**Hand-over: rock-breaking arm for primary crushers**

I visited a small firm that equips quarry crushers to order, one quarry at a time. Oversize rock blocks the crusher mouth. They want a stationary, remote-controlled hydraulic arm on a pedestal beside it, to break or rake the rock. Expect about six a year.

- **Tool:** hammer with bracket, 2,100 kg, 2 m from pins to point, centre of mass 1 m beyond the pins. The bracket has two 90 mm pins at 500 mm centres; used ones are worn by up to 2 mm. The arm must lift the hammer upright anywhere in its reach, and swing it out again when fully tucked under.
- **Tool change:** hammer and rake are swapped from the desk, with nobody driving pins. Hoses may be connected by hand.
- **Reach:** hammer upright, point near floor level, from 5 m to 11 m from the slewing centre. At least 300° of slewing, half a turn within 30 s.
- **Oil:** their load-sensing power unit gives 180 L/min at 23 MPa. The hammer wants less than 10 bar in its return at full flow.
- **Electrics:** 24 V, 200 W available, IP65.
- **Site:** the foundation has 24 M36 studs on a 1,600 mm circle. The crane lifts 5 t. Arm and pedestal together stay under 20 t without the hammer.
- **Surroundings:** outdoors, stone dust, water spray, falling stones, two shifts a day.
- **Safety:** after a stop or a burst hose, the arm stays where it is. One fault must not defeat the stop.
- **Upkeep:** greasing without climbing on the arm.

This is a middle-priced machine. A stopped crusher costs the quarry more than a somewhat dearer arm, but the firm does compare offers.

## Design

**What the loads ask**

The hammer weighs 2,100 × 9.81 = 20.6 kN. At full reach it alone puts about 270 kN·m on the shoulder; the arm's own weight adds an estimated 500 kN·m. Raking can bring every cylinder to full pressure, so the structure is sized for the cylinders, not the hammer.

**Reaching far and near**

| Choice | For | Against |
|---|---|---|
| Two sections | one joint fewer | 5.6 m each for 11 m; folded by 109° the wrist is still 2 × 5.58 × sin 35.5° = 6.5 m from the shoulder, so the hammer gets no nearer than about 6.3 m |
| **Three sections** | folds at two joints | one more cylinder pair |
| Post turned by cylinders | cheap | cannot turn 300° |
| **Slewing ring with pinions** | turns freely | needs a rotary union |

The near limit decides for three: boom 4,600 mm, jib 4,225 mm, stick 3,935 mm. The shoulder sits 500 mm behind the slewing axis and 1,600 mm up. With the boom at its lowest, about 10° above level, and the rest level, the hammer hangs 12.5 m out. Folded, it hangs about 4 m out.

**Torque at each joint**

Figures are for the worst place I find in each joint's range, less a tenth for seals and back pressure. Arm weights are estimates.

| Joint | Drive | Needed, kN·m | Available, kN·m |
|---|---|---|---|
| Shoulder | two 180/110 cylinders | 770 | 1,171 kN × 0.975 m × 0.9 = 1,030 |
| Middle | two 180/110 | 360 | 1,171 × 0.426 × 0.9 = 450 |
| Elbow, tucked | one 200/110, pulling | 128 | 504 × 0.327 × 0.9 = 148 |
| Wrist, fully curled | one 160/90, pulling | 20.6 × 1.34 + 2 = 30 | 316 × 0.125 × 0.9 = 35.6 |

A 180 mm elbow cylinder would give only 108 kN·m tucked, hence 200 mm. The wrist drives the coupler through two rockers and a push link, which gives about 137° of swing. Controller and curl stops end the curl there: 10° further the lever shrinks to 0.100 m, and the 28 kN·m left would carry the hammer alone, without the estimated 2 for coupler and linkage. The hammer still hangs upright with the stick up to 15° above level.

Buckling: even if the whole extended elbow cylinder were as slender as its rod, it would carry π² × 1.50 × 10¹² / 3,175² = 1,470 kN, against a push of 723 kN.

**Slewing**

Two 56 cm³ motors with 45:1 gearboxes drive 14-tooth pinions in a 90-tooth ring: 2 × 56 × 23 / 2π × 45 × 6.43 × 0.85 = 101 kN·m. With roughly 700,000 kg·m² at full reach, it gets to 7°/s in about a second. Half a turn takes some 27 s.

If the shoulder's full 1,280 kN·m tips the pedestal, the worst anchor takes 4 × 1,280 / (24 × 1.6) = 133 kN, or 163 MPa in an M36 stud.

Our mill cannot take the pedestal or the turret. Each race therefore stands on eight levelled set screws and is bedded in 4 mm of steel-filled resin. Two dowels per race set the gear mesh; one sits in a slot, so their spacing need not be exact. Sleeves give the outer M30 bolts a longer stretch.

**Boxes and pivots**

The sections are closed boxes of 15 to 20 mm plate. At the jib's cylinder pin, full pressure of the middle pair gives 110 kN × 7.8 m / 8.7 × 10⁶ mm³ = about 100 MPa. The shallower box just behind the fork plates sees 110 kN × 5.0 m / 5.1 × 10⁶ mm³ = 108 MPa, still under a third of S355's yield. Unbroken backing bars lie behind the long corner seams.

Pivot tubes slide through the side plates after the box is closed, with 1.5 mm of play, and are bored true after welding. Forks stay as welded; shim packs beside each eye take up the difference.

The elbow cylinder's eye presses its bushes with 723,000 / (100 × 89) = 81 MPa. Cylinder eyes and the hammered hook therefore get hardened steel bushes with grease flutes. The other pivots run in bronze.

| Pieces | Material | Process |
|---|---|---|
| Stool, pedestal, turret, boxes, lugs | S355 | cut from plate, bent or rolled, welded, pivots bored afterwards |
| Pivot tubes | S355 | turned, honed after welding |
| Jaws, hook plates, curl stops | wear steel 450 HB | cut from plate |
| Pins | 42CrMo4 | turned, induction hardened, ground |
| Bushes | phosphor bronze, or hardened 42CrMo4 | turned; steel ones fluted and ground |
| Barrels, caps, eyes | S355 | sawn, turned or cut; bores honed |
| Rods | C45 | hollow bar, hardened, ground, chromed |
| Pistons, glands | C45 | turned |
| Oil tubes | S355 | bent |
| Shims | spring steel | cut from strip |

At six a year nothing repays a casting pattern or forging die. Plate, tube and bar need only cutting programs and jigs.

**Holding a worn tool**

A fixed jaw takes the front tool pin. A swinging hook wedges the rear pin up against the jaws; it can travel 4° past its seat, which takes up the 2 mm of wear. A spring-applied bolt keeps the front pin in its jaw until the desk releases it. If the wrist pries with full pull, the hook sees an estimated 380 kN; that puts 380 × 0.055 / 0.191 = 110 kN on the lock cylinder, or 22 MPa in its 80 mm bore, for which its check valve must be ordered.

**Oil and cables through the turning centre**

A six-way rotary union carries oil and grease, since hoses this size bear no twist. Two cables and the encoder's hang slack through its bore. Seven proportional slices sit on the turret.

Retracting a 180/110 cylinder returns 180 × 180² / (180² − 110²) = 287 L/min, so bank, union and main return are sized for 290. The hammer's feed and the wrist and elbow lines run along the arm in 30 × 3 steel tube, with hoses bowed over each joint. The hammer's return is separate, 35 × 2.5 tube, and bypasses the valve bank: 3 L/s through a 30 mm bore is 4.2 m/s.

A double holding valve sits on each arm cylinder's cap port, with a rigid steel tube from there to the rod end, so a burst hose should drop nothing. The safety relay has two outputs: one feeds the pilot stages, the other the dump valve. Either should stop the arm alone, and the slew brakes close by spring.

The controller limits slewing to 350°. A fault there could twist the cables in the union, one of which carries the stop circuit, so a geared cam switch on a pinion of its own opens both channels of the safety relay 2° past either end. Its cable leaves through the stool, not the union. A key held at the desk bridges that switch alone, to slew back.

**Bought parts**

Ring, slew drives, union, encoder, slew limit switch, valves, lock cylinder, catch, stroke sensors, seals, hoses, fittings, controller, relay, grease pump and greasing platform.

**Building it with a 5 t crane**

1. Anchor the stool. Hang drives and union in the pedestal and bolt it on.
2. Bed the ring under the turret, then lower both onto the second bed.
3. Crane in the lift cylinders and boom, the middle pair and jib, then the stick and elbow cylinder. Shim each pivot before its pin goes home.
4. Fit wrist cylinder, link, rockers and coupler, then hoses and wiring. Flush, calibrate and set the slew switch's cams.

Drives and union come out through a manway in the stool. The pump greases five pins and both slew pinions; the rest have nipples, reached with the arm laid down, some of them only from a platform.

**Check against the brief**

| Target | Verdict |
|---|---|
| Lift 2,100 kg upright in all reach | met by calculation; tightest at the tucked elbow, 148 against 128 kN·m |
| Swing out from full tuck | met by calculation: 35.6 against 30 kN·m, coupler and linkage included |
| 90 mm pins at 500 mm, 2 mm worn | met: the hook's last 4° press 55 × 0.07 = 3.9 mm further; the wear asks about 3 |
| Tool change from the desk | met for the pins; hoses by hand |
| 5 to 11 m | met: about 4 to 12.5 m |
| 300°, half a turn in 30 s | met: 350°, about 27 s |
| Power unit, 180 L/min at 23 MPa | met for the supply, on which all sums rest; whether its filter takes 290 L/min back must be asked |
| Hammer return under 10 bar | to be tested; estimate 5 bar |
| 24 V, 200 W | met: 7.8 A × 24 V = 187 W |
| IP65 | to be tested |
| Dust, spray, falling stones | pins have dust seals and rods wipers, but only the wrist cylinder's rod has a guard: the other rods and the bowed hoses still need them |
| Two shifts a day | not shown: the life of ring, pinions and bushes has to be calculated |
| Foundation studs | fit met: 24 holes of 39 mm on 1,600 mm; the quarry must confirm that studs and concrete bear 133 kN each |
| 5 t crane | met on estimate: the boom, heaviest, is about 3.6 t |
| Under 20 t | met on estimates of 15 to 16.5 t; to be weighed |
| Pose held after stop or burst hose | to be tested |
| One fault in the stop chain | to be tested |
| Greasing without climbing | met only with a platform beside the arm: the middle joint never comes below 2.4 m, and many points need a hand gun; a wheeled platform with guard rails is delivered with the arm, at extra cost, and kept out of its sweep while it works |
| Middle price | not costed: parts and shop hours must be priced before release |

Weak spots: the elbow's return reaches 260 L/min, or 9.6 m/s, in a 24 mm bore. That stays open: its back pressure must be worked out, and the line laid in 35 × 2.5 tube (6.1 m/s) or the elbow's flow cut. Weld life under hammering is unproven, and a cracked seam could drop the arm: the seams at pivots and lugs need a fatigue calculation, and crack inspections at the intervals it gives; thicker plate would cost weight. That need is missed until the calculation is done, and it holds up the release. Neither what it may change nor the greasing platform is in the model that follows.

design.py (build123d, millimetres) builds the pieces and their assembly, and ends with product, the parts list, where each made piece names the folder of its shop programs. Its other words: bodies: what moves as one, the first standing still; joins: how the copies of a body hold; joints: a tree, each at 0 in the pose drawn; stops: copies that meet at the end of a range; loops: pins that close a linkage; couples: gears, screws, belts and cables; cables: drawn only; order: each copy with the way it comes from, and how far; show: about six seconds of the product at work; stands: false if it is held, hung or bolted down; mounted: what a wall, door or bench holds; carries: the load of its use; yearly: how many are made in a year; spec: the ratings, loads, sizes and flows of such a product; drives: what moves each axis; tools: tool points with their payload. Part 1 of 5:

FILE: design.py
"""Pedestal-mounted hydraulic rock-breaking manipulator: slew, three box sections, four-bar wrist and quick coupler."""

import math
from collections import defaultdict, namedtuple

from build123d import *


# Seams are MAG welds, drawn without their beads or the bevels that are ground on cut edges; lugs, eyes and rods are welded right through
# Screws go in with thread locker; ring, flange and anchor bolts are preloaded to 70% of their proof load.
# Outlines run anticlockwise. A node is a sharp corner (x, y), a rounded corner (x, y, radius),
# or Around((x, y), radius): a circle that the outline wraps, hollow if the radius is negative.
Around = namedtuple("Around", "centre r")
Leg = namedtuple("Leg", "start end way turn radius")
# Turned sections as (diameter, z) with z rising; grooves outside and recesses inside as (diameter, from, to).
Turned = namedtuple("Turned", "outside inside grooves recesses", defaults=((), (), ()))
Drilled = namedtuple("Drilled", "at along d depth blind thread pitch honed point", defaults=(False, 0, 0, False, 118))
ORIGIN, UP, DOWN = (0, 0), (0, 0, 1), (0, 0, -1)
BASED = (Align.CENTER, Align.CENTER, Align.MIN)

# Axes and pose. A link's frame has x along it, y towards its back and z along its pins.
FOOT = (-500, 1600)  # shoulder pin, out from the slew axis and above the floor
BOOM_LENGTH, JIB_LENGTH, STICK_LENGTH, COUPLER_LENGTH = 4600, 4225, 3935, 460
BOOM_ANGLE, JIB_ANGLE, STICK_ANGLE, COUPLER_ANGLE = 61.8, -15.1, -74.8, 42
LIFT_BASE, LIFT_ROD, LIFT_Y = (510, 1190), (2560, 410), 540  # on the turret, on the boom
MID_BASE, MID_ROD, MID_Y = (2190, -390), (675, -420), 139  # on the boom, on the jib
ELBOW_BASE, ELBOW_ROD = (1870, 635), (-385, 720)  # on the jib, on the stick's heel
WRIST_BASE, ROCKER_PIVOT = (1600, 540), (3510, -5)  # on the stick
ROCKER_LENGTH, LINK_LENGTH = 525, 565
SLEW_RANGE, SOFT_LIMIT = 350, 10  # the controller stops each piston 10 short of its end

# Pivots: a locked pin, two flanged bushes, pressed home from opposite ends with a dust seal in each, and a pack of shims at each side
FOOT_PIN, MID_PIN, ELBOW_PIN, RAM_PIN, WRIST_PIN, HOOK_PIN, LOCK_PIN = 130, 120, 110, 100, 90, 70, 40
# Pin and length under the flange
BUSHES = {"Bush 130": (FOOT_PIN, 120), "Bush 120": (MID_PIN, 110), "Bush 110": (ELBOW_PIN, 100), "Bush 100": (RAM_PIN, 53),
          "Bush 90": (WRIST_PIN, 90), "Short bush 90": (WRIST_PIN, 48), "Link bush": (WRIST_PIN, 115), "Bush 70": (HOOK_PIN, 92)}
EYE_BUSH = {RAM_PIN: "Bush 100", WRIST_PIN: "Short bush 90"}
# The cylinders' eyes bear up to 100 MPa and the hook is hammered, so their bushes are hardened steel; the others are bronze.
HARD_BUSHES, FLUTES, FLUTE = (*EYE_BUSH.values(), "Bush 70"), 6, (4, 1.5)  # flutes lead the grease from the gap between a pair
BUSH_WALL, BUSH_PRESS, PIN_PLAY, SEAL_WIDTH, SEAL_WALL, SEAL_SINK = 10, 0.1, 0.2, 8, 5, 1
# Forks stay as welded, within 3 either way. Leaves of 0.5 and 1 are added to the packs or taken off until each side has its float.
BUSH_FLANGE, SHIM, FLOAT = 2.5, 3, 0.5  # the flange takes the thrust
SIDE_GAP = BUSH_FLANGE + SHIM + FLOAT
SPIGOT, FLAG_THICK, FLAG_ARM, SMALL_FLAG_ARM, LOCK_WASHER = 60, 15, 110, 105, 3.4
LUG, HEAVY_LUG, WELD_GAP, SNIPE = 40, 50, 0.5, 60
SLIP, TACK_GAP = 1.5, 0.05  # a turned tube's play in the cut plates that it is welded into, and its gap on the side where it is tacked

# Stool, pedestal and slewing ring
FOOT_PLATE, STOOL_HEIGHT, FLANGE, PEDESTAL_HEIGHT = 50, 360, 40, 345
FOOT_FLATS, FLANGE_FLATS, TOP_PLATE_D, DRUM_D, DRUM_WALL, WINDOW_ANGLE = 1730, 1660, 1570, 1260, 20, 18
STOOL_RIBS, STOOL_RIB, PEDESTAL_RIBS, PEDESTAL_RIB = 12, 30, 24, 20
MANWAY = (108, 162)  # in the stool, in place of one rib; the slew drives and the rotary union come out through it
KEY_ANGLE, KEY_GAP, KEY_HOLE, KEY_PITCH, KEY_GRIP = 142.5, 12, 63, 1.5, 16  # the slew brings each inner ring screw to this hole
SIGHT_ANGLE = 130  # a like hole under the teeth, inside the manway: to gauge them and drain their grease
SKIM = 0.5  # ground off each rolled or cut face on which a fitting seals
BULKHEAD, BULKHEAD_X, BULKHEAD_PITCH = (240, 320, 45 - 2 * SKIM), 510, 70  # where the power unit's lines connect
ANCHORS, ANCHOR_CIRCLE, FLANGE_BOLTS, FLANGE_CIRCLE = 24, 1600, 48, 1540
RING_D, RACE_D, RACE_HEIGHT, RACE_STEP = 1600, 1380, 100, 10
# Pedestal and turret are too large for the mill. With the flanges bolted up, the tips of each seat's set screws are levelled to 0.15.
BED = 4  # They carry the race this far off its seat, in steel-filled resin; the bolts are tightened once it has set
LEVELLERS, LEVELLER = 8, (16, 50)  # set screws in each seat, and their size
DOWEL_D, DOWEL_LENGTH, DOWEL_GRIP = 20, 55, 30  # two in each seat centre the races, and so set the mesh
DOWEL_HOLE, DOWEL_SLOT = DOWEL_D + 0.1, 24  # a race has a round hole for the first, and for the second a slot that points at it
SLEEVE_D, SLEEVE, RACE_RELIEF = 56, 25, 55  # sleeve, plate and the race's unthreaded mouth give each outer bolt 4 d to stretch
FLANGE_WASHER, ANCHOR_WASHER = (44, 25, 4), (66, 37, 5)  # ISO 7089
OUTER_BOLTS, OUTER_CIRCLE = 48, 1480
INNER_BOLTS, INNER_CIRCLE, INNER_SINK = 40, 1250, 32
MODULE, RING_TEETH, PINION_TEETH, SHIFT, BACKLASH, PINION_WIDTH = 12, 90, 14, 0.5, 0.25, 80
DRIVE_RADIUS = MODULE * (RING_TEETH - PINION_TEETH) / 2
DRIVE_ANGLES, ENCODER_ANGLE, SWITCH_ANGLE = (90, 270), 182, 2  # each faces a gap of the ring's teeth
DRIVE_SPIGOT, DRIVE_FLANGE, DRIVE_CIRCLE, DRIVE_SCREWS, PINION_SEAT = 215, 290, 255, 8, 43
SPLINES, SPLINE_MINOR, SPLINE_MAJOR, SPLINE_WIDTH = 10, 72, 82, 12  # ISO 14, 10 x 72 x 82
# A shoe on the pedestal greases each pinion, which carries the grease into its mesh; measured inwards from the pinion's axis
GREASE_SHOE, SHOE_FACE, SHOE_FEED, SHOE_SCREWS, SHOE_OUTLETS = (136, 80, 30), 104, 162, (195, 225), (25, 60)
SLEW_GREASER_AT = (-230, 0)  # their distributor, under the top plate
STOOL_TOP = FOOT_PLATE + STOOL_HEIGHT
PEDESTAL_TOP = STOOL_TOP + 2 * FLANGE + PEDESTAL_HEIGHT
RING_Z = PEDESTAL_TOP + FLANGE
DECK_Z = RING_Z + RACE_HEIGHT + RACE_STEP

# Turret
DECK, CHEEK_Y = 50, 378
DECK_TOP = DECK_Z + DECK
SWIVEL_D, SWIVEL_DROP, SPOOL_D, SPOOL_FLATS, SWIVEL_BORE, SWIVEL_NIPPLE = 200, 330, 170, 150, 30, 35
DRIVER_D, DRIVER_THICK, DRIVER_SCREWS = 280, 12, [(x, y) for x in (-85, 85) for y in (-85, 85)]
GUSSET_X = (-540, 100)
BANK_AT, BANK_SECTIONS, BANK_PITCH, BANK_HEIGHT, BANK_PORT_X = (370, 0), 7, 60, 90, 55
BANK_BOLTS = [(x, y) for x in (-70, 70) for y in (-240, 240)]
PUMP_AT, PUMP_BOLTS = (-300, -650), [(-90, 0), (90, 0)]
BOX_AT, BOX_SIZE, BOX_WALL, BOX_FLOOR, BOX_LID = (-250, 630), (400, 200, 100), 12, 12, 6
FREE_GASKET, GASKET = 2.5, 2  # as cut, and squeezed under the lid
BOX_BOLTS = [(x, y) for x in (-228, 228) for y in (-95, 95)]
LID_SCREWS = [*((x, y) for x in (-165, -55, 55, 165) for y in (-94, 94)), *((x, 0) for x in (-194, 194))]  # on all four walls
BOARD_AT, BOARD_SIZE, SPACER = (-70, 0), (110, 100, 1.6), 10
TERMINALS = {"supply": (-38, -34), "valves": (-11, -34), "controller": (27, -34),
             "relay": (-31, 34), "pilot return": (-2, 34), "dump return": (18, 34), "dump valve": (36, 34)}
RELAY_AT, RELAY_SIZE, RELAY_SCREWS = (-158, 0), (22.5, 100, 70), [(0, -58), (0, 58)]
BOARD_SCREWS = [(x, y) for x in (-50, 50) for y in (-45, 45)]
CONTROLLER_AT, CONTROLLER_SCREWS = (65, 0), [(0, -68), (0, 68)]
BUTTON_AT, GLANDS = (-70, 0), [(x, 80 if x % 50 else 56) for x in range(-150, 151, 25)]
CABLE_SLOT, CABLE_SLOT_RISE = (340, 60), 80

# Section 1, the boom
BOOM_WIDTH, BOOM_SIDE, BOOM_FLANGE, FOOT_TUBE_D, FORK_CHEEK = 580, 20, 20, 280, 30
BOOM_TIP = (BOOM_LENGTH, 0)
BOOM_BOX = [Around(ORIGIN, (FOOT_TUBE_D + SLIP) / 2 + BOOM_FLANGE), (60, -330, 220), (2330, -50, 400),
            (4305, -285), (4305, 290), (2630, 1115, 700), (600, 685, 700)]
BOOM_SIDE_OUTLINE = [*BOOM_BOX[:4], Around(BOOM_TIP, 200), *BOOM_BOX[4:]]
FORK_CHEEK_OUTLINE = [(3960, -40, 80), (4280, -240, 80), Around(BOOM_TIP, 215), (4480, 250, 10), (4440, 200, 20), (3990, 390, 80)]
BOOM_DIAPHRAGMS = (800, 1490, 2250, 2850, 3110)  # behind the ends of the cylinder lugs and the toes of the hoods' ribs
BOOM_EYE_AT, MANIFOLD_AT = 3530, 990
CHEEK_BOSS_D, CROSS_TUBE_D = 200, 240
# The hood over a lift cylinder's rod eye is half a hexagon, with a rib at each corner and a skirt under the outer two
HOOD_R, HOOD_WALL, HOOD_RIB, HOOD_RIB_ANGLES, HOOD_RIB_TOE, HOOD_SKIRT_TOE = 165, 15, 20, (0, 60, 120, 180), 540, 220
PLUG_WELD_D, FORK_PLUG_WELD = 130, (4210, 50)  # cheeks and doublers are also welded to the side plates round these holes

# Section 2, the jib
JIB_WIDTH, JIB_SIDE, JIB_FLANGE, JIB_TUBE_D, JIB_DOUBLER = 480, 20, 20, 240, 10
JIB_TIP = (JIB_LENGTH, 0)
JIB_BOX = [Around(ORIGIN, (JIB_TUBE_D + SLIP) / 2 + JIB_FLANGE), (330, -200, 200), (4040, -200), (3980, 200),
           (2350, 410, 2000), (660, 505, 700)]
JIB_SIDE_OUTLINE = [Around(ORIGIN, 180), *JIB_BOX[1:3], (4420, -200, 190), (4380, 150, 110), *JIB_BOX[3:]]
JIB_CHEEK_OUTLINE = [(3720, -188, 20), (4408, -188, 178), (4370, 140, 100), (3880, 200, 20)]
JIB_DOUBLER_OUTLINE = [(400, -160, 40), (1700, -160, 60), (2010, 110, 80), (1660, 425, 60), (700, 460, 500), (330, 260, 60)]
JIB_CHEEK_PLUG_WELD, JIB_DOUBLER_PLUG_WELDS = (3920, 10), [(660 + k * 460, 170) for k in range(3)]
JIB_DIAPHRAGMS = (410, 1245, 1970, 3050)
JIB_EYES_AT = (1075, 2640)

# Section 3, the stick
STICK_WIDTH, STICK_SIDE, STICK_FLANGE, ELBOW_TUBE_D, TIP_TUBE_D, ROCKER_TUBE_D = 340, 20, 15, 200, 180, 150
STICK_TIP = (STICK_LENGTH, 0)
STICK_BOX = [(-150, -125, 110), (3115, -225, 300), (3545, -170), Around(STICK_TIP, (TIP_TUBE_D + SLIP) / 2 + STICK_FLANGE),
             (700, 485, 500), (250, 665, 500), (-20, 705), (-235, 425), (-165, 215, 150)]
STICK_SIDE_OUTLINE = [*STICK_BOX[:3], (3890, -225, 8), (3875, -125, 10), *STICK_BOX[3:]]
STICK_DIAPHRAGMS, HEEL_WEB = (1210, 1875, 2700), LUG
STICK_EYES_AT = (1000, 2410)
# The last seams inside are welded through these windows; a disc closes each, a little below the side's face
STICK_WINDOWS, WINDOW_D, WINDOW_DISC = [(130, 400), (520, 230), (910, 150), (1400, 100)], 130, 15

# Wrist linkage, rod guard and coupler
ROCKER_HEAD, ROCKER_WAIST, CAP_D, CAP_SCREWS = 105, 52, 115, [(-22, 0), (22, 0)]
LINK_BOSS_D, LINK_SIDE, LINK_Y, LINK_DEPTH, LINK_WEB = 146, 30, 110, 130, (170, 450, 15)
GUARD_LENGTH, GUARD_AHEAD, GUARD_WIDTH, GUARD_TOP, GUARD_FLANGE, GUARD_SHEET = 1130, 90, 200, 135, 55, 5
GUARD_SCREWS = [(x, z) for x in (-120, -40) for z in (-28, 28)]
EAR, SPACER_PLATE, JAW_PLATE, HOOK_PLATE, COLLAR_D, LOCK_EYE = 30, 35, 40, 40, 160, 50
LINK_EYE, HOOK_PIVOT = (COUPLER_LENGTH, 0), (670, -95)
HOOK_HUB_D, HOOK_RING, HOOK_GAP = 112, 74, LOCK_EYE / 2 + 2
HOOK_PIN_END = 40  # the pin is stepped down to this in the near ear
BRIDGE, BRIDGE_ANGLE, BRIDGE_AT = (94, 15), 45, (77, -3)  # the plate over the hook's pivot, on which the lifting loop stands
RATING_PLATE, RATING_PLATE_AT, RATING_PLATE_ANGLE = (62, 46, 1), (228, -16), 4
# At full curl the jaws' noses meet two blocks in the stick's chin, before the piston reaches its stop
NOSE, CURL, CURL_STOP_FROM = (-10, -190), -20, 3620  # on the jaw; the coupler's angle to the stick; on the stick
SHOE_R, SHOE_THICK, SHOE_ENDS = 80, 12, (-75, 90)  # the rim round the front seat; it ends where the jaw's lips begin
FRONT_SEAT, REAR_SEAT, SEAT_R = (88, -310), (588, -290), 46  # for 90 mm tool pins at 500 centres
LOCK_BASE, LOCK_ROD, LOCK_BORE, LOCK_ROD_D = (170, -180), (485, -250), 80, 45
# The front catch: a sprung bolt that the tool pin pushes back by its end face going in, and meets square on its flank coming out
CATCH_D, CATCH_ANGLE, CATCH_STROKE, CATCH_PAST, CATCH_PLAY = 40, 60, 45, 15, 2
CATCH_THREAD, CATCH_PLATE, CATCH_SHOULDER, CATCH_LENGTH = 56, 30, 95, 80
HOOK_SWING, HOOK_TAKE_UP = 25, 4  # degrees to open, and past the seat to clamp tool pins that are worn by 2
HOOK_RAMP = 52  # the way in which the hook's lip presses the rear tool pin: up onto the jaws, and away from the front seat

# Steel tubes, 30 x 3, in clamps
TUBE_D, TUBE_WALL, TUBE_BEND, TUBE_PITCH, TUBE_RISE, CLAMP_THICK, UNION_GRIP = 30, 3, 90, 65, 35, 20, 20
RETURN_D, RETURN_WALL, RETURN_HOSE = 35, 2.5, 44  # the hammer's free return on the far side: 4.2 m/s, about 5 bar to the tank
UNION_LENGTH, ANGLE_UNION = 65, (40, 70)  # from the tube's end to the mouth; to the corner, and from there to the mouth
BOOM_TUBE_Z, BOOM_CLAMPS_AT = 160, (1000, 2150, 3200)
JIB_TUBE_V, JIB_TUBE_Z = -45, JIB_WIDTH / 2 + JIB_DOUBLER + TUBE_RISE
JIB_CLAMPS_AT = {"triple": 880, "single": 1270, "twin": (2190, 3400)}
JIB_TUBES = [[(540, 20), (640, JIB_TUBE_V, TUBE_BEND), (3690, JIB_TUBE_V, TUBE_BEND), (3760, 35)],
             [(580, 85), (680, JIB_TUBE_V + TUBE_PITCH, TUBE_BEND), (3630, JIB_TUBE_V + TUBE_PITCH, TUBE_BEND), (3700, 100)],
             [(630, 150), (730, JIB_TUBE_V + 2 * TUBE_PITCH, TUBE_BEND), (1460, JIB_TUBE_V + 2 * TUBE_PITCH)]]
STICK_TUBE_Z, STICK_TUBE_LINE = STICK_WIDTH / 2 + TUBE_RISE, ((600, 35), (3300, -85))
STICK_CLAMPS_AT = {"twin": 760, "short": 1030, "long": (1790, 2930, 3290)}
GREASE_BLOCK_AT, GREASE_BLOCK, GREASE_SCREWS, GREASE_PAD = (320, -10), (60, 36, 22), [(-20, 0), (20, 0)], 12
LOOP_SIZES, LOOP_FOOT, LOOP_WIDTH, LOOP_SHEET = {"Line loop": (30, 21), "Wide line loop": (70, 24)}, 20, 30, 2  # thin lines are tied to these
BACKING = (30, 6)  # one flat bar behind each long corner seam, unbroken from end to end


class Ram(namedtuple("Ram", "name bore rod tube stroke pin eye neck bolt stop_tube")):
    """A cylinder's sizes; its stations are measured along the axis from the barrel's pin. Inside."""
    piston_length, rod_seat, gland_length, gland_flange, hollow = 115, 74, 109, 84, 27

    eye_r = property(lambda s: s.pin / 2 + s.eye / 2)
    cap_face = property(lambda s: s.neck + 71)
    gland_face = property(lambda s: s.cap_face + s.piston_length + s.stop_tube + s.stroke)
    barrel_start = property(lambda s: s.neck + 65)
    barrel_length = property(lambda s: s.gland_face + s.gland_flange - s.barrel_start)
    closed = property(lambda s: s.gland_face + s.gland_length + 10 + s.neck)
    rod_length = property(lambda s: s.closed - s.neck - s.cap_face - s.rod_seat)
    cap_port = property(lambda s: s.neck + 27)
    head_port = property(lambda s: s.gland_face - 20)
    port_face = property(lambda s: s.tube / 2 - 4)
    boss_face = property(lambda s: s.tube / 2 + 20)
    feed_axis = property(lambda s: s.boss_face + ELBOW_RISE)
    bolt_end = property(lambda s: s.rod_seat + s.bolt + 8)


BIG = Ram("Main", bore=180, rod=110, tube=220, stroke=1300, pin=RAM_PIN, eye=110, neck=150, bolt=64, stop_tube=0)
MID = BIG._replace(name="Middle", stroke=1240)
HEAVY = BIG._replace(name="Elbow", bore=200, tube=240, neck=135)  # it lifts the stick with its rod side
SMALL = Ram("Wrist", bore=160, rod=90, tube=194, stroke=850, pin=WRIST_PIN, eye=100, neck=130, bolt=52, stop_tube=130)
RAMS = (BIG, MID, HEAVY, SMALL)
# Cylinders share a piece where they agree in these sizes
RAM_PIECES = {**dict.fromkeys(("piston bolt", "rod guide", "rod seal", "wiper", "piston O-ring"), ("rod",)),
              **dict.fromkeys(("cap", "port boss", "feed saddle", "gland", "piston", "piston band", "piston seal", "gland O-ring",
                               "back-up ring"), ("bore",)),
              **dict.fromkeys(("rod", "feed tube", "stroke sensor"), ("rod", "stroke")), "barrel": ("bore", "stroke"), "eye": ("rod", "neck")}
PRESSURE, FLOW, WRIST_FLOW, PAYLOAD = 23, 180, 140, 2100  # MPa, litres a minute, the wrist spool's share, kg of hammer
MOTOR_CC, GEARBOX, SLEW_EFFICIENCY = 56, 45, 0.85  # of each slew drive
FEED_GRIP, FEED_CLAMP_AT = 18, 320  # the tube along each barrel: its depth in each fitting, and its clamp from the cap's port
VALVE_REACH, VALVE_RISE, ELBOW_REACH, ELBOW_RISE = 100, 54, 42, 30
# Oil ports are ISO 9974-1: a parallel thread in a machined, unpainted flat, on which the fitting's captive rubber ring seals
PORT_D, PORT_PITCH, PORT_THREAD, PORT_SPOT, OIL_WAY = 33, 2, 20, 42, 24


# ---------------------------------------------------------------- plane geometry

def polar(r, angle, about=ORIGIN):
    return (about[0] + r * math.cos(math.radians(angle)), about[1] + r * math.sin(math.radians(angle)))


def heading(a, b):
    return math.degrees(math.atan2(b[1] - a[1], b[0] - a[0]))


def carried(origin, angle, point):
    """A point of a link whose frame stands at origin, turned by angle."""
    return polar(point[1], angle + 90, polar(point[0], angle, origin))


def ring_of(count, d, first=None, about=ORIGIN):
    """Places on a bolt circle, by default straddling the x axis."""
    return [polar(d / 2, (180 / count if first is None else first) + 360 * k / count, about) for k in range(count)]


def included(a, b, opposite):
    return math.degrees(math.acos((a * a + b * b - opposite * opposite) / (2 * a * b)))


def apex(a, b, from_a, from_b):
    """The point left of the line a-b at these distances from its ends."""
    return polar(from_a, heading(a, b) + included(from_a, math.dist(a, b), from_b), a)


def beside(a, b, x, off=0):
    """The point of the line a-b that has this x, moved off to the line's right."""
    return polar(off, heading(a, b) - 90, (x, a[1] + (b[1] - a[1]) * (x - a[0]) / (b[0] - a[0])))


def course(nodes, closed=True):
    """The straight legs of an outline; each is followed by a turn (degrees, left positive) of some radius."""
    spots = [(n.centre, n.r) if isinstance(n, Around) else (n[:2], 0) for n in nodes]
    lines = []
    for (a, ra), (b, rb) in zip(spots, spots[1:] + spots[:closed]):
        way = heading(a, b) - math.degrees(math.asin((rb - ra) / math.dist(a, b)))
        lines.append([polar(ra, way - 90, a), polar(rb, way - 90, b), way, 0, 0])
    for k in range(len(lines) - (not closed)):
        line, after, node = lines[k], lines[(k + 1) % len(lines)], nodes[(k + 1) % len(nodes)]
        if isinstance(node, Around):
            line[3:] = (after[2] - line[2]) % math.copysign(360, node.r), abs(node.r)
        else:
            line[3:] = (after[2] - line[2] + 180) % 360 - 180, node[2] if len(node) > 2 else 0
            trim = line[4] * math.tan(math.radians(abs(line[3]) / 2))
            line[1], after[0] = polar(-trim, line[2], line[1]), polar(trim, after[2], after[0])
    return [Leg(*line) for line in lines]


def run_of(box, first, count, thick):
    """So many legs of a box's outline as one plate; at a sharp corner it stops short, leaving a V for the weld."""
    legs = course(box)
    run = [legs[(first + k) % len(legs)] for k in range(count)]
    short = lambda leg: 0 if leg.radius else thick * math.tan(math.radians(max(leg.turn, 0) / 2)) + WELD_GAP
    run[0] = run[0]._replace(start=polar(short(legs[first - 1]), run[0].way, run[0].start))
    run[-1] = run[-1]._replace(end=polar(-short(run[-1]), run[-1].way, run[-1].end), turn=0, radius=0)
    return run


def on_leg(box, index, x, off=0):
    """A point on one straight of a box, moved off outwards."""
    leg = course(box)[index]
    return beside(leg.start, leg.end, x, off)


def clear_span(box, x, flange, thick):
    """Bottom and top of the room between a box's flanges, for a diaphragm from x on."""
    levels = []
    for leg in course(box):
        if min(leg.start[0], leg.end[0]) < x < max(leg.start[0], leg.end[0]):
            a, b = (polar(flange, leg.way + 90, p) for p in (leg.start, leg.end))
            levels.append(sorted(beside(a, b, x + step)[1] for step in (0, thick)))
    return math.ceil(round(min(levels)[1] * 10, 3)) / 10, math.floor(max(levels)[0] * 10) / 10


J3 = polar(BOOM_LENGTH, BOOM_ANGLE, FOOT)
J4 = polar(JIB_LENGTH, JIB_ANGLE, J3)
J5 = polar(STICK_LENGTH, STICK_ANGLE, J4)
ROCKER_AT = carried(J4, STICK_ANGLE, ROCKER_PIVOT)
LINK_EYE_AT = polar(COUPLER_LENGTH, COUPLER_ANGLE, J5)
KNUCKLE = apex(ROCKER_AT, LINK_EYE_AT, ROCKER_LENGTH, LINK_LENGTH)


# ---------------------------------------------------------------- features

def trace(legs, off=0, closed=True):
    """The lines and arcs of legs, moved off to their left."""
    at = lambda leg, point: polar(off, leg.way + 90, point)
    with BuildLine() as line:
        for leg, after in zip(legs, legs[1:] + [legs[0] if closed else None]):
            Line(at(leg, leg.start), at(leg, leg.end))
            if after and leg.radius:
                TangentArc(at(leg, leg.end), at(after, after.start), tangent=polar(1, leg.way))
    return line.line


def outline(nodes, *openings):
    """A plate's face, less round openings given as (centre, diameter)."""
    with BuildSketch() as face:
        make_face(trace(course(nodes)).edges())
        for centre, d in openings:
            with Locations(centre):
                Circle(d / 2, mode=Mode.SUBTRACT)
    return face.sketch


def tube_opening(at, d, way=90):
    """Cut oversize, with its play this way: the tube is tacked against the opposite edge, welded all round, and then bored true."""
    return polar(SLIP / 2 - TACK_GAP, way, at), d + SLIP


def annulus(outer, inner):
    with BuildSketch() as face:
        Circle(outer / 2)
        Circle(inner / 2, mode=Mode.SUBTRACT)
    return face.sketch


def band(legs, thick):
    """The edge view of a bent plate whose thickness lies left of the legs."""
    across = [(p, polar(thick, leg.way + 90, p)) for leg, p in ((legs[0], legs[0].start), (legs[-1], legs[-1].end))]
    with BuildSketch() as face:
        with BuildLine():
            add([trace(legs, 0, False), trace(legs, thick, False)])
            for a, b in across:
                Line(a, b)
        make_face()
    return face.sketch


def half_section(shape):
    with BuildSketch(Plane.XZ) as face:
        inside = shape.inside or [(0, shape.outside[0][1]), (0, shape.outside[-1][1])]
        Polygon(*[(d / 2, z) for d, z in [*shape.outside, *inside[::-1]]], align=None)
        for d, z0, z1 in shape.grooves:
            Polygon((d / 2, z0), (d, z0), (d, z1), (d / 2, z1), align=None, mode=Mode.SUBTRACT)
        for d, z0, z1 in shape.recesses:
            Polygon((0, z0), (d / 2, z0), (d / 2, z1), (0, z1), align=None, mode=Mode.SUBTRACT)
    return face.sketch


def chamfered(d, z0, z1, edge):
    """A diameter with both ends broken; for a bore the edge is negative."""
    return [(d - 2 * edge, z0), (d, z0 + abs(edge)), (d, z1 - abs(edge)), (d - 2 * edge, z1)]


def stepped(*steps, start=0):
    """Diameters that follow each other from start, each as (diameter, up to z)."""
    return [p for (d, z), (_, before) in zip(steps, [(0, start), *steps]) for p in ((d, before), (d, z))]


PITCH = {3: 0.5, 5: 0.8, 6: 1, 8: 1.25, 10: 1.5, 12: 1.75, 16: 2, 20: 2.5, 24: 3, 30: 3.5, 36: 4}


def through(at, d, thick):
    return Drilled((*at, thick), DOWN, d, thick)


def seat(at, d, thick):
    """A bore that is line-bored through the weldment, then honed to H7."""
    return Drilled((*at, thick), DOWN, d, thick, honed=True)


def tapped(at, d, thick):
    return Drilled((*at, thick), DOWN, d, thick, thread=thick, pitch=PITCH[d])


def blind_tapped(at, along, d, thread, pitch=None, depth=None):
    pitch = pitch or PITCH[d]
    return Drilled(at, along, d, depth or thread + 3 * pitch, True, thread, pitch)


def nipple_hole(r, angle, z, wall):
    """M10 x 1, through the wall of an eye into the gap between its bushes."""
    return Drilled((*polar(r, angle), z), (*polar(-1, angle), 0), 10, wall + 1, True, 10, 1)


def drills(holes):
    """What the drills take away; a blind hole ends in the drill's point."""
    tools = []
    for hole in holes:
        core = hole.d - hole.pitch
        side = [(hole.d, 0), (hole.d, hole.depth)]
        if hole.blind:
            side = stepped((hole.d, hole.thread), (core, hole.depth)) if hole.thread else side
            side.append((0, hole.depth + core / 2 / math.tan(math.radians(hole.point / 2))))
        with BuildPart() as tool:
            with BuildSketch(Plane.XZ):
                Polygon((0, 0), *[(d / 2, z) for d, z in side], *[(0, hole.depth)] * (not hole.blind), align=None)
            revolve(axis=Axis.Z)
        tools.append(Plane(origin=hole.at, z_dir=hole.along) * tool.part)
    return tools


def plate(face, thick, holes=()):
    with BuildPart() as piece:
        extrude(face, thick, dir=UP)
        if holes:
            add(drills(holes), mode=Mode.SUBTRACT)
    return piece.part


def strip(legs, thick, width, holes=()):
    with BuildPart() as piece:
        extrude(band(legs, thick), width / 2, both=True)
        if holes:
            add(drills(holes), mode=Mode.SUBTRACT)
    return piece.part


def turned(shape, holes=()):
    with BuildPart() as piece:
        revolve(half_section(shape), Axis.Z)
        if holes:
            add(drills(holes), mode=Mode.SUBTRACT)
    return piece.part


def bent_tube(nodes, d=TUBE_D, wall=TUBE_WALL):
    legs = course(nodes, False)
    with BuildPart() as piece:
        with BuildSketch(Plane(origin=legs[0].start, z_dir=polar(1, legs[0].way))):
            add(annulus(d, d - 2 * wall))
        sweep(path=Wire(trace(legs, 0, False).edges()))
    return piece.part


def gear_face(teeth, tip, root, thickness):
    """Involute teeth of 20 degrees, the first on the x axis; thickness is taken on the pitch circle."""
    pitch, pressure = MODULE * teeth / 2, math.radians(20)
    base, involute = pitch * math.cos(pressure), lambda a: math.tan(a) - a
    half = lambda r: math.degrees(thickness / pitch / 2 + involute(pressure) - involute(math.acos(min(base / r, 1))))
    low, count = max(base, root), 3 if root > base else 8
    radii = [low + (tip - low) * (k / (count - 1)) ** (1 if root > base else 2) for k in range(count)]
    with BuildSketch() as face:
        with BuildLine():
            for middle in (360 * k / teeth for k in range(teeth)):
                for side in (-1, 1):
                    flank = [polar(r, middle + side * half(r)) for r in radii]
                    Spline(*flank) if count > 3 else ThreePointArc(*flank)
                    if root < base:
                        Line(polar(root, middle + side * half(low)), flank[0])
                RadiusArc(polar(tip, middle - half(tip)), polar(tip, middle + half(tip)), -tip)
                RadiusArc(polar(root, middle + half(low)), polar(root, middle + 360 / teeth - half(low)), -root)
        make_face()
    return face.sketch


# ---------------------------------------------------------------- stool and pedestal

def octagon(flats):
    return [(*p, 10) for p in ring_of(8, flats / math.cos(math.pi / 8))]


def rib(height, bottom, top):
    """A rib that stands against the drum, sniped for the drum's seams."""
    r, snipe = DRUM_D / 2, 20
    return [(r + snipe, 0), (bottom, 0), (top, height), (r + snipe, height), (r, height - snipe), (r, snipe)]


FOOT_PLATE_HOLES = [through(p, 39, FOOT_PLATE) for p in ring_of(ANCHORS, ANCHOR_CIRCLE)]
FLANGE_HOLES = [through(p, 26, FLANGE) for p in ring_of(FLANGE_BOLTS, FLANGE_CIRCLE)]
DRIVE_PORTS = [(polar(DRIVE_RADIUS, a), a) for a in (*DRIVE_ANGLES, ENCODER_ANGLE, SWITCH_ANGLE)]
ENCODER_SCREWS = ring_of(4, DRIVE_CIRCLE)
KEY_AT, SIGHT_AT = polar(INNER_CIRCLE / 2, KEY_ANGLE), polar(MODULE * RING_TEETH / 2, SIGHT_ANGLE)
INNER_SCREWS = ring_of(INNER_BOLTS, INNER_CIRCLE, KEY_ANGLE + 180 / INNER_BOLTS)
OUTER_DOWELS, INNER_DOWELS = ring_of(2, OUTER_CIRCLE, 360 / OUTER_BOLTS), ring_of(2, INNER_CIRCLE, KEY_ANGLE + 45)
OUTER_LEVELLERS, INNER_LEVELLERS = ring_of(LEVELLERS, OUTER_CIRCLE), ring_of(LEVELLERS, INNER_CIRCLE, KEY_ANGLE + 2 * 360 / INNER_BOLTS)
RACE_NIPPLES = [blind_tapped((*polar(RING_D / 2, a), 55), (*polar(-1, a), 0), 10, 8, 1) for a in (60, 150, 240, 330)]
STOOL_ARCS = {"Stool drum": (MANWAY[1], 360 - WINDOW_ANGLE / 2), "Short stool drum": (WINDOW_ANGLE / 2, MANWAY[0])}
TOP_PLATE_HOLES = [*(through(p, 33, FLANGE) for p in ring_of(OUTER_BOLTS, OUTER_CIRCLE)),
                   *(Drilled((*p, FLANGE), DOWN, KEY_HOLE, FLANGE, thread=FLANGE, pitch=KEY_PITCH) for p in (KEY_AT, SIGHT_AT)),
                   *(Drilled((*p, FLANGE), DOWN, DOWEL_D, DOWEL_GRIP + 1, True, honed=True) for p in OUTER_DOWELS),
                   *(tapped(p, LEVELLER[0], FLANGE) for p in OUTER_LEVELLERS),
                   *(through(polar(DRIVE_RADIUS - SHOE_FEED, a), 26, FLANGE) for a in DRIVE_ANGLES),
                   *(blind_tapped((*polar(DRIVE_RADIUS - x, a), FLANGE), DOWN, 12, 24) for a in DRIVE_ANGLES for x in SHOE_SCREWS),
                   *(seat(at, DRIVE_SPIGOT, FLANGE) for at in (ORIGIN, *(at for at, _ in DRIVE_PORTS))),
                   *(tapped(p, 16, FLANGE) for p in ENCODER_SCREWS),
                   *(tapped(carried(at, a, p), 16, FLANGE) for at, a in DRIVE_PORTS
                     for p in (ring_of(DRIVE_SCREWS, DRIVE_CIRCLE) if a in DRIVE_ANGLES else ENCODER_SCREWS))]


def make_foot_plate():
    return plate(outline(octagon(FOOT_FLATS), (ORIGIN, 1000)), FOOT_PLATE, FOOT_PLATE_HOLES)


def open_drum(opening, height):
    """A rolled shell, open by so many degrees about the x axis."""
    with BuildPart() as drum:
        with BuildSketch(Plane.XZ.rotated((0, 0, opening / 2))):
            with Locations((DRUM_D / 2, 0)):
                Rectangle(DRUM_WALL, height, align=(Align.MAX, Align.MIN))
        revolve(axis=Axis.Z, revolution_arc=360 - opening)
    return drum.part


def stool_opening(name):
    start, end = STOOL_ARCS[name]
    return 360 - (end - start)


def make_stool_drum():
    return open_drum(stool_opening("Stool drum"), STOOL_HEIGHT)


def make_short_stool_drum():
    return open_drum(stool_opening("Short stool drum"), STOOL_HEIGHT)


def make_stool_rib():
    return plate(outline(rib(STOOL_HEIGHT, 830, 830)), STOOL_RIB)


def make_flange_plate():
    return plate(outline(octagon(FLANGE_FLATS), (ORIGIN, DRUM_D - 2 * DRUM_WALL - 10)), FLANGE, FLANGE_HOLES)


def bulkhead_at(column, row):
    return column * BULKHEAD_PITCH, 60 + row * BULKHEAD_PITCH


RETURN_PORT, SUPPLY_PORT, SENSE_PORT, PLUG_PORT = (bulkhead_at(0, row) for row in range(4))
DRAIN_PORTS, STOP_PORT, LIMIT_PORT = [bulkhead_at(column, 1) for column in (1, -1)], bulkhead_at(1, 3), bulkhead_at(-1, 3)
BULKHEAD_HOLES = [Drilled((*p, BULKHEAD[2]), DOWN, d, BULKHEAD[2], False, BULKHEAD[2], pitch) for d, pitch, ports in
                  ((48, 2, [RETURN_PORT]), (42, 2, [SUPPLY_PORT]), (22, 1.5, [SENSE_PORT, *DRAIN_PORTS]), (20, 1.5, [PLUG_PORT, STOP_PORT]),
                   (16, 1.5, [LIMIT_PORT]))
                  for p in ports]


def make_bulkhead():  # ISO 9974-1 ports
    half, height, thick = BULKHEAD[0] / 2, *BULKHEAD[1:]
    return plate(outline([(-half, 0), (half, 0), (half, height, 20), (-half, height, 20)]), thick, BULKHEAD_HOLES)


def make_pedestal_drum():
    return open_drum(KEY_GAP, PEDESTAL_HEIGHT)


def make_pedestal_rib():
    return plate(outline(rib(PEDESTAL_HEIGHT, 810, 720)), PEDESTAL_RIB)


def make_top_plate():
    return turned(Turned(stepped((TOP_PLATE_D, FLANGE))), TOP_PLATE_HOLES)


def make_key_plug():
    return turned(Turned(stepped((KEY_HOLE + 5, 0), (KEY_HOLE, KEY_GRIP), start=-3)), [Drilled((0, 0, KEY_GRIP), DOWN, KEY_HOLE - 8, KEY_GRIP)])


# ---------------------------------------------------------------- slewing ring and drives

TOOTH = MODULE * (math.pi / 2 + 2 * SHIFT * math.tan(math.radians(20)))
PINION_TIP, PINION_ROOT = MODULE * (PINION_TEETH / 2 + 1 + SHIFT), MODULE * (PINION_TEETH / 2 - 1.25 + SHIFT)
RING_TIP, RING_ROOT = MODULE * (RING_TEETH / 2 - 0.85 + SHIFT), MODULE * (RING_TEETH / 2 + 1.25 + SHIFT)
OUTER_RACE_THREADS = [Drilled((*p, RACE_RELIEF), UP, 30, RACE_HEIGHT - RACE_RELIEF, False, RACE_HEIGHT - RACE_RELIEF, PITCH[30])
                      for p in ring_of(OUTER_BOLTS, OUTER_CIRCLE)] + RACE_NIPPLES
# The teeth are pointed on top, and lead the ring in while the drives' brakes are lifted
PINION_BLANK = Turned([(2 * PINION_TIP, 0), (2 * PINION_TIP, PINION_WIDTH - 5), (2 * PINION_ROOT - 4, PINION_WIDTH)],
                      chamfered(SPLINE_MINOR, 0, PINION_WIDTH, -1))
SHAFT_THREAD = [blind_tapped((0, 0, PINION_SEAT + PINION_WIDTH), DOWN, 16, 36)]
RETAINER_THICK, ENCODER_DEPTH = 8, 150
DRIVE_NIPPLES = [(-155, -18, -495), (-155, 18, -495), (-155, 0, -548)]  # two working lines and the drain
SPOOL_TOP = DECK_TOP - PEDESTAL_TOP + 20
# The rotary union's nipples as (x, y, diameter): supply, return, load sensing, grease, then the slew lines, which have two outlets each below
SPOOL_NIPPLES = [(-5, 48, 42), (5, -47, 52), (68, 0, 18), (-48, -45, 10), (50, 27, 26), (50, -27, 26)]
HOUSING_NIPPLES = [(50, 30, 42), (46, -34, 52), (82, 0, 18), (-75, 0, 10), (0, 72, 26), (-38, 60, 26), (-38, -60, 26), (0, -72, 26)]
HAMMER_NIPPLE = (-54, 8, 45)  # a second mouth of the spool's return way
# The shoe lies along x from its face, with y up: a riser from its nipple, two outlets, and two screws
SHOE_HOLES = [blind_tapped((SHOE_FEED - SHOE_FACE, 0, GREASE_SHOE[2] / 2), (0, 1, 0), 10, 10, 1, SHOE_OUTLETS[-1] + 5),
              *(Drilled((0, y, GREASE_SHOE[2] / 2), (1, 0, 0), 6, SHOE_FEED - SHOE_FACE) for y in SHOE_OUTLETS),
              *(Drilled((x - SHOE_FACE, 0, GREASE_SHOE[2] / 2), (0, 1, 0), 13.5, GREASE_SHOE[1]) for x in SHOE_SCREWS)]


def raceway(d, z0, z1):
    """One side of the crossed-roller race."""
    return [(d, z0), (d, 37), (d + 36, 55), (d, 73), (d, z1)]


def spline_points(play=0):
    half, outer = (SPLINE_WIDTH - play) / 2, math.sqrt((SPLINE_MAJOR / 2) ** 2 - (SPLINE_WIDTH / 2) ** 2) - play
    corners = [(SPLINE_MINOR / 2 - 2, -half), (outer, -half), (outer, half), (SPLINE_MINOR / 2 - 2, half)]
    return [carried(ORIGIN, 360 * k / SPLINES, p) for k in range(SPLINES) for p in corners]


def dowel_slot(at, z):
    """Its flanks clock the race; along it the two dowels' distance is free."""
    with BuildSketch(Plane.XY.offset(z)) as face:
        with Locations(at):
            SlotOverall(DOWEL_SLOT, DOWEL_HOLE, rotation=heading(ORIGIN, at))
    return face.sketch


def make_ring_outer():
    mouths = [Drilled((*p, 0), UP, 33, RACE_RELIEF) for p in ring_of(OUTER_BOLTS, OUTER_CIRCLE)]
    with BuildPart() as race:
        revolve(half_section(Turned(chamfered(RING_D, BED, RACE_HEIGHT, 3), raceway(RACE_D, BED, RACE_HEIGHT))), Axis.Z)
        add(drills([*OUTER_RACE_THREADS, *mouths, Drilled((*OUTER_DOWELS[0], 0), UP, DOWEL_HOLE, DOWEL_GRIP, True)]), mode=Mode.SUBTRACT)
        extrude(dowel_slot(OUTER_DOWELS[1], 0), DOWEL_GRIP, dir=UP, mode=Mode.SUBTRACT)
    return race.part


def make_ring_dowel():
    """Pressed into its seat, m6 in H7, and shut in between seat and race."""
    return turned(Turned(chamfered(DOWEL_D + 0.02, 0, DOWEL_LENGTH, 2)))


def ring_bed(outer, inner, bolts, dowels, levellers):
    holes = [through(p, d, BED) for d, places in ((33, bolts), (DOWEL_HOLE, dowels), (LEVELLER[0] + 0.1, levellers)) for p in places]
    return plate(annulus(outer, inner), BED, holes)


def make_outer_ring_bed():
    return ring_bed(TOP_PLATE_D, RACE_D + 10, ring_of(OUTER_BOLTS, OUTER_CIRCLE), OUTER_DOWELS, OUTER_LEVELLERS)


def make_inner_ring_bed():
    return ring_bed(RACE_D - 10, 2 * RING_ROOT + 8, INNER_SCREWS, INNER_DOWELS, INNER_LEVELLERS)


SLEEVE_SECTION = Turned(chamfered(SLEEVE_D, 0, SLEEVE, 1), chamfered(31, 0, SLEEVE, -1.5))


def make_bolt_sleeve():
    return turned(SLEEVE_SECTION)


def make_ring_inner():
    top, bolts = RACE_HEIGHT + RACE_STEP - BED, INNER_SCREWS
    with BuildPart() as race:
        bore = stepped((2 * RING_TIP, PINION_WIDTH + 5), (2 * RING_ROOT + 8, top), start=RACE_STEP)
        revolve(half_section(Turned(raceway(RACE_D - 0.2, RACE_STEP, top), bore)), Axis.Z)
        gaps = gear_face(RING_TEETH, RING_ROOT, RING_TIP - 2, TOOTH + BACKLASH)
        extrude(gaps.rotate(Axis.Z, 180 / RING_TEETH), top, dir=UP, mode=Mode.SUBTRACT)
        add(drills([through(p, 33, top) for p in bolts]), mode=Mode.SUBTRACT)
        add(drills([through(p, 48, RACE_STEP + INNER_SINK) for p in bolts]), mode=Mode.SUBTRACT)
        add(drills([Drilled((*INNER_DOWELS[0], top), DOWN, DOWEL_HOLE, DOWEL_GRIP, True)]), mode=Mode.SUBTRACT)
        extrude(dowel_slot(INNER_DOWELS[1], top), DOWEL_GRIP, dir=DOWN, mode=Mode.SUBTRACT)
    return race.part


def make_slew_drive():
    """Axial-piston motor with cross-port relief valves, planetary gearbox, and a spring-applied brake that working pressure lifts."""
    case = Turned(stepped((130, -420), (180, -330), (220, -25), (DRIVE_FLANGE, 0), (DRIVE_SPIGOT - 0.1, 30), start=-590))
    with BuildPart() as drive:
        revolve(half_section(case), Axis.Z)
        with Locations((-85, 0, -520)):
            Box(70, 68, 110)
        with Locations(*DRIVE_NIPPLES):
            Cylinder(13, 40, rotation=(0, 90, 0), align=BASED)
        add(drills([Drilled((0, 0, 30), DOWN, 100, 180), *(Drilled((*p, 0), DOWN, 17.5, 25) for p in ring_of(DRIVE_SCREWS, DRIVE_CIRCLE))]),
            mode=Mode.SUBTRACT)
    return drive.part


def make_slew_shaft():
    with BuildPart() as shaft:
        revolve(half_section(Turned(stepped((99.9, PINION_SEAT), (SPLINE_MINOR - 0.1, PINION_SEAT + PINION_WIDTH), start=-149.9))), Axis.Z)
        with BuildSketch(Plane.XY.offset(PINION_SEAT)):
            Polygon(*spline_points(0.1), align=None)
        extrude(amount=PINION_WIDTH)
        add(drills(SHAFT_THREAD), mode=Mode.SUBTRACT)
    return shaft.part


def make_slew_pinion():
    with BuildPart() as pinion:
        revolve(half_section(PINION_BLANK), Axis.Z)
        extrude(gear_face(PINION_TEETH, PINION_TIP + 0.5, PINION_ROOT, TOOTH - BACKLASH), PINION_WIDTH, dir=UP, mode=Mode.INTERSECT)
        extrude(outline(spline_points()), PINION_WIDTH, dir=UP, mode=Mode.SUBTRACT)
    return pinion.part


def make_pinion_retainer():
    return plate(annulus(110, 17.5), RETAINER_THICK)


def make_grease_shoe():
    length, height, thick = GREASE_SHOE
    return plate(outline([ORIGIN, (length, 0), (length, height), (0, height)]), thick, SHOE_HOLES)


def make_swivel_housing():
    case = Turned(stepped((SWIVEL_D, -25), (DRIVE_FLANGE, 0), (DRIVE_SPIGOT - 0.1, 30), start=-SWIVEL_DROP),
                  stepped((SWIVEL_BORE, 40 - SWIVEL_DROP), (SPOOL_D + 14, 55 - SWIVEL_DROP), (SPOOL_D, 30), start=-SWIVEL_DROP))
    with BuildPart() as housing:
        revolve(half_section(case), Axis.Z)
        for x, y, d in HOUSING_NIPPLES:
            with Locations((x, y, -SWIVEL_DROP - SWIVEL_NIPPLE)):
                Cylinder(d / 2, SWIVEL_NIPPLE, align=BASED)
        add(drills([Drilled((*p, 0), DOWN, 17.5, 25) for p in ENCODER_SCREWS]), mode=Mode.SUBTRACT)
    return housing.part


def spool_head(play):
    with BuildSketch() as face:
        Circle((SPOOL_D + play) / 2)
        Rectangle(2 * SPOOL_D, SPOOL_FLATS + play, mode=Mode.INTERSECT)
    return face.sketch


def make_swivel_spool():
    with BuildPart() as spool:
        revolve(half_section(Turned(stepped((SPOOL_D + 13.9, 54.9 - SWIVEL_DROP), (SPOOL_D - 0.1, SPOOL_TOP - 30), start=40.1 - SWIVEL_DROP))),
                Axis.Z)
        with BuildSketch(Plane.XY.offset(SPOOL_TOP - 30)):
            add(spool_head(-0.1))
        extrude(amount=30)
        for x, y, d in (*SPOOL_NIPPLES, HAMMER_NIPPLE):
            with Locations((x, y, SPOOL_TOP)):
                Cylinder(d / 2, SWIVEL_NIPPLE, align=BASED)
        add(drills([Drilled((0, 0, SPOOL_TOP), DOWN, SWIVEL_BORE, SPOOL_TOP + SWIVEL_DROP)]), mode=Mode.SUBTRACT)
    return spool.part


def make_swivel_driver():
    """Turns the spool by its flats without loading it sideways, and keeps grit off the ring's teeth."""
    with BuildSketch() as face:
        Circle(DRIVER_D / 2)
        add(spool_head(2), mode=Mode.SUBTRACT)
        with Locations(*DRIVER_SCREWS):
            Circle(14 / 2, mode=Mode.SUBTRACT)
    return plate(face.sketch, DRIVER_THICK)


def make_slew_encoder():
    case = Turned(stepped((30, -130), (100, -10), (DRIVE_FLANGE, 0), (DRIVE_SPIGOT - 0.1, 6), (60, 40), start=-ENCODER_DEPTH))
    return turned(case, [Drilled((0, 0, 40), DOWN, 20, 100), *(Drilled((*p, 0), DOWN, 17.5, 10) for p in ENCODER_SCREWS)])


def make_encoder_wheel():
    with BuildPart() as wheel:
        revolve(half_section(Turned(stepped((19.9, 70), start=-59.9))), Axis.Z)
        with BuildSketch(Plane.XY.offset(70)):
            add(gear_face(PINION_TEETH, PINION_TIP, PINION_ROOT, TOOTH - BACKLASH))
        extrude(amount=20)
    return wheel.part


def make_slew_switch():
    """In a case like the encoder's; its cams open both contacts past either end of the slew."""
    return make_slew_encoder()


def make_switch_wheel():
    return make_encoder_wheel()


# ---------------------------------------------------------------- turret

def flag_screw_at(pin, angle, d):
    return polar(FLAG_ARM if d >= RAM_PIN else SMALL_FLAG_ARM, angle, pin)


def flag_hole(pin, angle, d, thick=None):
    """The thread for a pin flag's screw: right through, or blind from the far face."""
    at = flag_screw_at(pin, angle, d)
    return tapped(at, 16, thick) if thick else blind_tapped((*at, 0), UP, 16, 25)


FLAG_ANGLE = {"foot": 270, "lift base": 210, "lift rod": 50, "mid base": 150, "mid rod": 45, "middle": 180, "elbow": 180,
              "elbow base": 205, "elbow rod": 330, "wrist base": 195, "rocker": 0, "knuckle": 180, "wrist": 300, "link eye": 340,
              "hook": 195}
# The open side of each fork, from which its shims are slid in
SHIM_WAY = {"foot": 180, "lift base": 0, "lift rod": -107, "mid base": -90, "mid rod": -45, "middle": 90, "elbow": 90, "elbow base": 90,
            "elbow rod": 135, "wrist base": 90, "rocker": -86, "knuckle": -50, "wrist": 135, "link eye": 90, "hook": -45}
LIFT_GAP = BIG.eye / 2 + SIDE_GAP
CHEEK_BOSS_THICK = LIFT_Y - LIFT_GAP - CHEEK_Y - HEAVY_LUG

DECK_OUTLINE = [(790, -680, 30), (790, 680, 30), (300, 830, 200), (-500, 830, 200), (-1080, 520, 100),
                (-1080, -520, 100), (-500, -830, 200), (300, -830, 200)]
DECK_HOLES = [*(tapped(p, 30, DECK) for p in INNER_SCREWS),
              *(Drilled((*p, 0), UP, DOWEL_D, DOWEL_GRIP + 1, True, honed=True) for p in INNER_DOWELS),
              *(tapped(p, LEVELLER[0], DECK) for p in INNER_LEVELLERS),
              *(blind_tapped((*carried(at, 0, p), DECK), DOWN, 12, 26)
                for at, bolts in ((BANK_AT, BANK_BOLTS), (PUMP_AT, PUMP_BOLTS), (BOX_AT, BOX_BOLTS), (ORIGIN, DRIVER_SCREWS)) for p in bolts)]
CHEEK_OUTLINE = [(-1030, DECK_TOP), (765, DECK_TOP), (690, 1290, 110), (470, 1330, 150), (20, 1650, 600), Around(FOOT, 230), (-1030, 1120, 60)]
CHEEK_HOLES = [seat(FOOT, FOOT_PIN, HEAVY_LUG), seat(LIFT_BASE, RAM_PIN, HEAVY_LUG),
               flag_hole(FOOT, FLAG_ANGLE["foot"], FOOT_PIN)]
LIFT_LUG_OUTLINE = [(300, DECK_TOP), (700, DECK_TOP), Around(LIFT_BASE, 140)]
LIFT_LUG_HOLES = [seat(LIFT_BASE, RAM_PIN, HEAVY_LUG), flag_hole(LIFT_BASE, FLAG_ANGLE["lift base"], RAM_PIN, HEAVY_LUG)]


def make_deck():
    return plate(outline(DECK_OUTLINE, (ORIGIN, SPOOL_D + 20)), DECK, DECK_HOLES)


def make_turret_cheek():
    with BuildSketch() as face:
        add(outline(CHEEK_OUTLINE))
        with Locations((BOX_AT[0], DECK_TOP + CABLE_SLOT_RISE)):
            SlotOverall(*CABLE_SLOT, mode=Mode.SUBTRACT)
    return plate(face.sketch, HEAVY_LUG, CHEEK_HOLES)


def make_slot_grommet():
    length, width = CABLE_SLOT
    with BuildPart() as grommet:
        for grow, start, end in ((16, -3, 0), (0, 0, HEAVY_LUG), (16, HEAVY_LUG, HEAVY_LUG + 3)):
            with BuildSketch(Plane.XY.offset(start)):
                SlotOverall(length + grow, width + grow)
                SlotOverall(length - 8, width - 8, mode=Mode.SUBTRACT)
            extrude(amount=end - start)
    return grommet.part


def make_turret_gusset():
    return plate(outline([(20, 0), (300, 0), (300, 30), (30, 330), (0, 330), (0, 20)]), BOOM_SIDE)


def make_lift_lug():
    return plate(outline(LIFT_LUG_OUTLINE), HEAVY_LUG, LIFT_LUG_HOLES)


# Sawn from thick-walled tube: (outside, finished bore, length)
BOSSES = {
    "cheek boss": (CHEEK_BOSS_D, RAM_PIN, CHEEK_BOSS_THICK),
    "foot tube": (FOOT_TUBE_D, FOOT_PIN + 2 * BUSH_WALL, 2 * (CHEEK_Y - SIDE_GAP)),
    "cross tube": (CROSS_TUBE_D, RAM_PIN, 2 * (LIFT_Y - LIFT_GAP)),  # one piece from one lift cylinder's eye to the other's
    "jib root tube": (JIB_TUBE_D, MID_PIN + 2 * BUSH_WALL, BOOM_WIDTH - 2 * (BOOM_SIDE + SIDE_GAP)),
    "elbow tube": (ELBOW_TUBE_D, ELBOW_PIN + 2 * BUSH_WALL, JIB_WIDTH - 2 * (JIB_SIDE + LUG + SIDE_GAP)),
    "rocker tube": (ROCKER_TUBE_D, WRIST_PIN + 2 * BUSH_WALL, STICK_WIDTH + 4),
    "tip tube": (TIP_TUBE_D, WRIST_PIN + 2 * BUSH_WALL, STICK_WIDTH + 4),
    "link tube": (LINK_BOSS_D, WRIST_PIN + 2 * BUSH_WALL, STICK_WIDTH + 4),
    "link boss": (LINK_BOSS_D, WRIST_PIN + 2 * BUSH_WALL, (STICK_WIDTH + 4 - SMALL.eye) / 2 - SIDE_GAP),
    "coupler collar": (COLLAR_D, WRIST_PIN, EAR),
}
WRIST_GAP = BOSSES["tip tube"][2] / 2 + SIDE_GAP
JAW_Y = WRIST_GAP - SPACER_PLATE - JAW_PLATE
BOSSES["hook hub"] = (HOOK_HUB_D, HOOK_PIN + 2 * BUSH_WALL, 2 * (JAW_Y - SIDE_GAP))
# The hook is greased through its hub, from the open back of the coupler, so that its pin has no cross hole
HUB_NIPPLE = nipple_hole(HOOK_HUB_D / 2, -45, JAW_Y - SIDE_GAP, (HOOK_HUB_D - HOOK_PIN) / 2 - BUSH_WALL)


def boss_section(name):
    outside, bore, length = BOSSES[name]
    return Turned(chamfered(outside, 0, length, 2), chamfered(bore, 0, length, -1))


def make_cheek_boss():
    return turned(boss_section("cheek boss"))


def make_foot_tube():
    return turned(boss_section("foot tube"))


def make_cross_tube():
    return turned(boss_section("cross tube"))


def make_jib_root_tube():
    return turned(boss_section("jib root tube"))


def make_elbow_tube():
    return turned(boss_section("elbow tube"))


def make_rocker_tube():
    return turned(boss_section("rocker tube"))


def make_tip_tube():
    return turned(boss_section("tip tube"))


def make_link_tube():
    return turned(boss_section("link tube"))


def make_link_boss():
    return turned(boss_section("link boss"))


def make_coupler_collar():
    return turned(boss_section("coupler collar"))


def make_hook_hub():
    return turned(boss_section("hook hub"), [HUB_NIPPLE])


# ---------------------------------------------------------------- boxes

Section = namedtuple("Section", "box width side flange diaphragms")
BOOM = Section(BOOM_BOX, BOOM_WIDTH, BOOM_SIDE, BOOM_FLANGE, BOOM_DIAPHRAGMS)
JIB = Section(JIB_BOX, JIB_WIDTH, JIB_SIDE, JIB_FLANGE, JIB_DIAPHRAGMS)
STICK = Section(STICK_BOX, STICK_WIDTH, STICK_SIDE, STICK_FLANGE, STICK_DIAPHRAGMS)
DIAPHRAGM = 12
# The plates between the sides: the box, the first leg of its outline, and how many legs
RUNS = {"boom belly": (BOOM, 0, 3), "boom nose": (BOOM, 3, 1), "boom back": (BOOM, 4, 3),
        "jib belly": (JIB, 0, 2), "jib nose": (JIB, 2, 1), "jib back": (JIB, 3, 3),
        "stick belly": (STICK, 7, 4), "stick chin": (STICK, 2, 1), "stick back": (STICK, 3, 3), "stick heel": (STICK, 6, 1)}
# How far a plate's backing bars stop short of its start and of its end: at a pivot tube, a cross plate, or the jib's fork plates
BACKED = {"boom belly": (60, 5), "boom back": (5, 60), "jib belly": (60, 275), "jib back": (115, 60), "stick belly": (5, 5), "stick back": (60, 5)}


def flange_sizes(name):
    """Legs, thickness and width of a plate that lies between a box's sides; the jib's nose lies between its fork plates."""
    section, first, count = RUNS[name]
    return run_of(section.box, first, count, section.flange), section.flange, section.width - 2 * (section.side + LUG * (name == "jib nose"))


def backing_run(name, off=0):
    """The legs of a plate's inner face, or of a line so far inside it, as far as its backing bars follow them."""
    legs, thick, _ = flange_sizes(name)
    inside = lambda leg, point: polar(thick + off, leg.way + 90, point)
    run = [Leg(inside(leg, leg.start), inside(leg, leg.end), leg.way, leg.turn, leg.radius and leg.radius - math.copysign(thick + off, leg.turn))
           for leg in legs]
    run[0] = run[0]._replace(start=polar(BACKED[name][0], run[0].way, run[0].start))
    run[-1] = run[-1]._replace(end=polar(-BACKED[name][1], run[-1].way, run[-1].end))
    return run


def backing_bar(name):
    return strip(backing_run(name), BACKING[1], BACKING[0])


def diaphragm(section, k):
    """Sniped at the corners, to pass the backing bars and vent the box."""
    low, high = clear_span(section.box, section.diaphragms[k], section.flange, DIAPHRAGM)
    x = section.width / 2 - section.side
    side = [(x - SNIPE, low), (x, low + SNIPE), (x, high - SNIPE), (x - SNIPE, high)]
    return plate(outline(side + [(-u, v) for u, v in side[::-1]]), DIAPHRAGM)


def make_boom_belly():
    return strip(*flange_sizes("boom belly"))


def make_boom_nose():
    return strip(*flange_sizes("boom nose"))


def make_boom_back():
    return strip(*flange_sizes("boom back"))


def make_jib_belly():
    return strip(*flange_sizes("jib belly"))


def make_jib_nose():
    return strip(*flange_sizes("jib nose"))


def make_jib_back():
    return strip(*flange_sizes("jib back"))


def make_stick_belly():
    return strip(*flange_sizes("stick belly"))


def make_stick_chin():
    return strip(*flange_sizes("stick chin"))


def make_stick_back():
    return strip(*flange_sizes("stick back"))


def make_stick_heel():
    return strip(*flange_sizes("stick heel"))


def make_boom_diaphragm_a():
    return diaphragm(BOOM, 0)


def make_boom_diaphragm_b():
    return diaphragm(BOOM, 1)


def make_boom_diaphragm_c():
    return diaphragm(BOOM, 2)


def make_boom_diaphragm_d():
    return diaphragm(BOOM, 3)


def make_boom_diaphragm_e():
    return diaphragm(BOOM, 4)


def make_jib_diaphragm_a():
    return diaphragm(JIB, 0)


def make_jib_diaphragm_b():
    return diaphragm(JIB, 1)


def make_jib_diaphragm_c():
    return diaphragm(JIB, 2)


def make_jib_diaphragm_d():
    return diaphragm(JIB, 3)


def make_stick_diaphragm_a():
    return diaphragm(STICK, 0)


def make_stick_diaphragm_b():
    return diaphragm(STICK, 1)


def make_stick_diaphragm_c():
    return diaphragm(STICK, 2)


def make_boom_belly_backing():
    return backing_bar("boom belly")
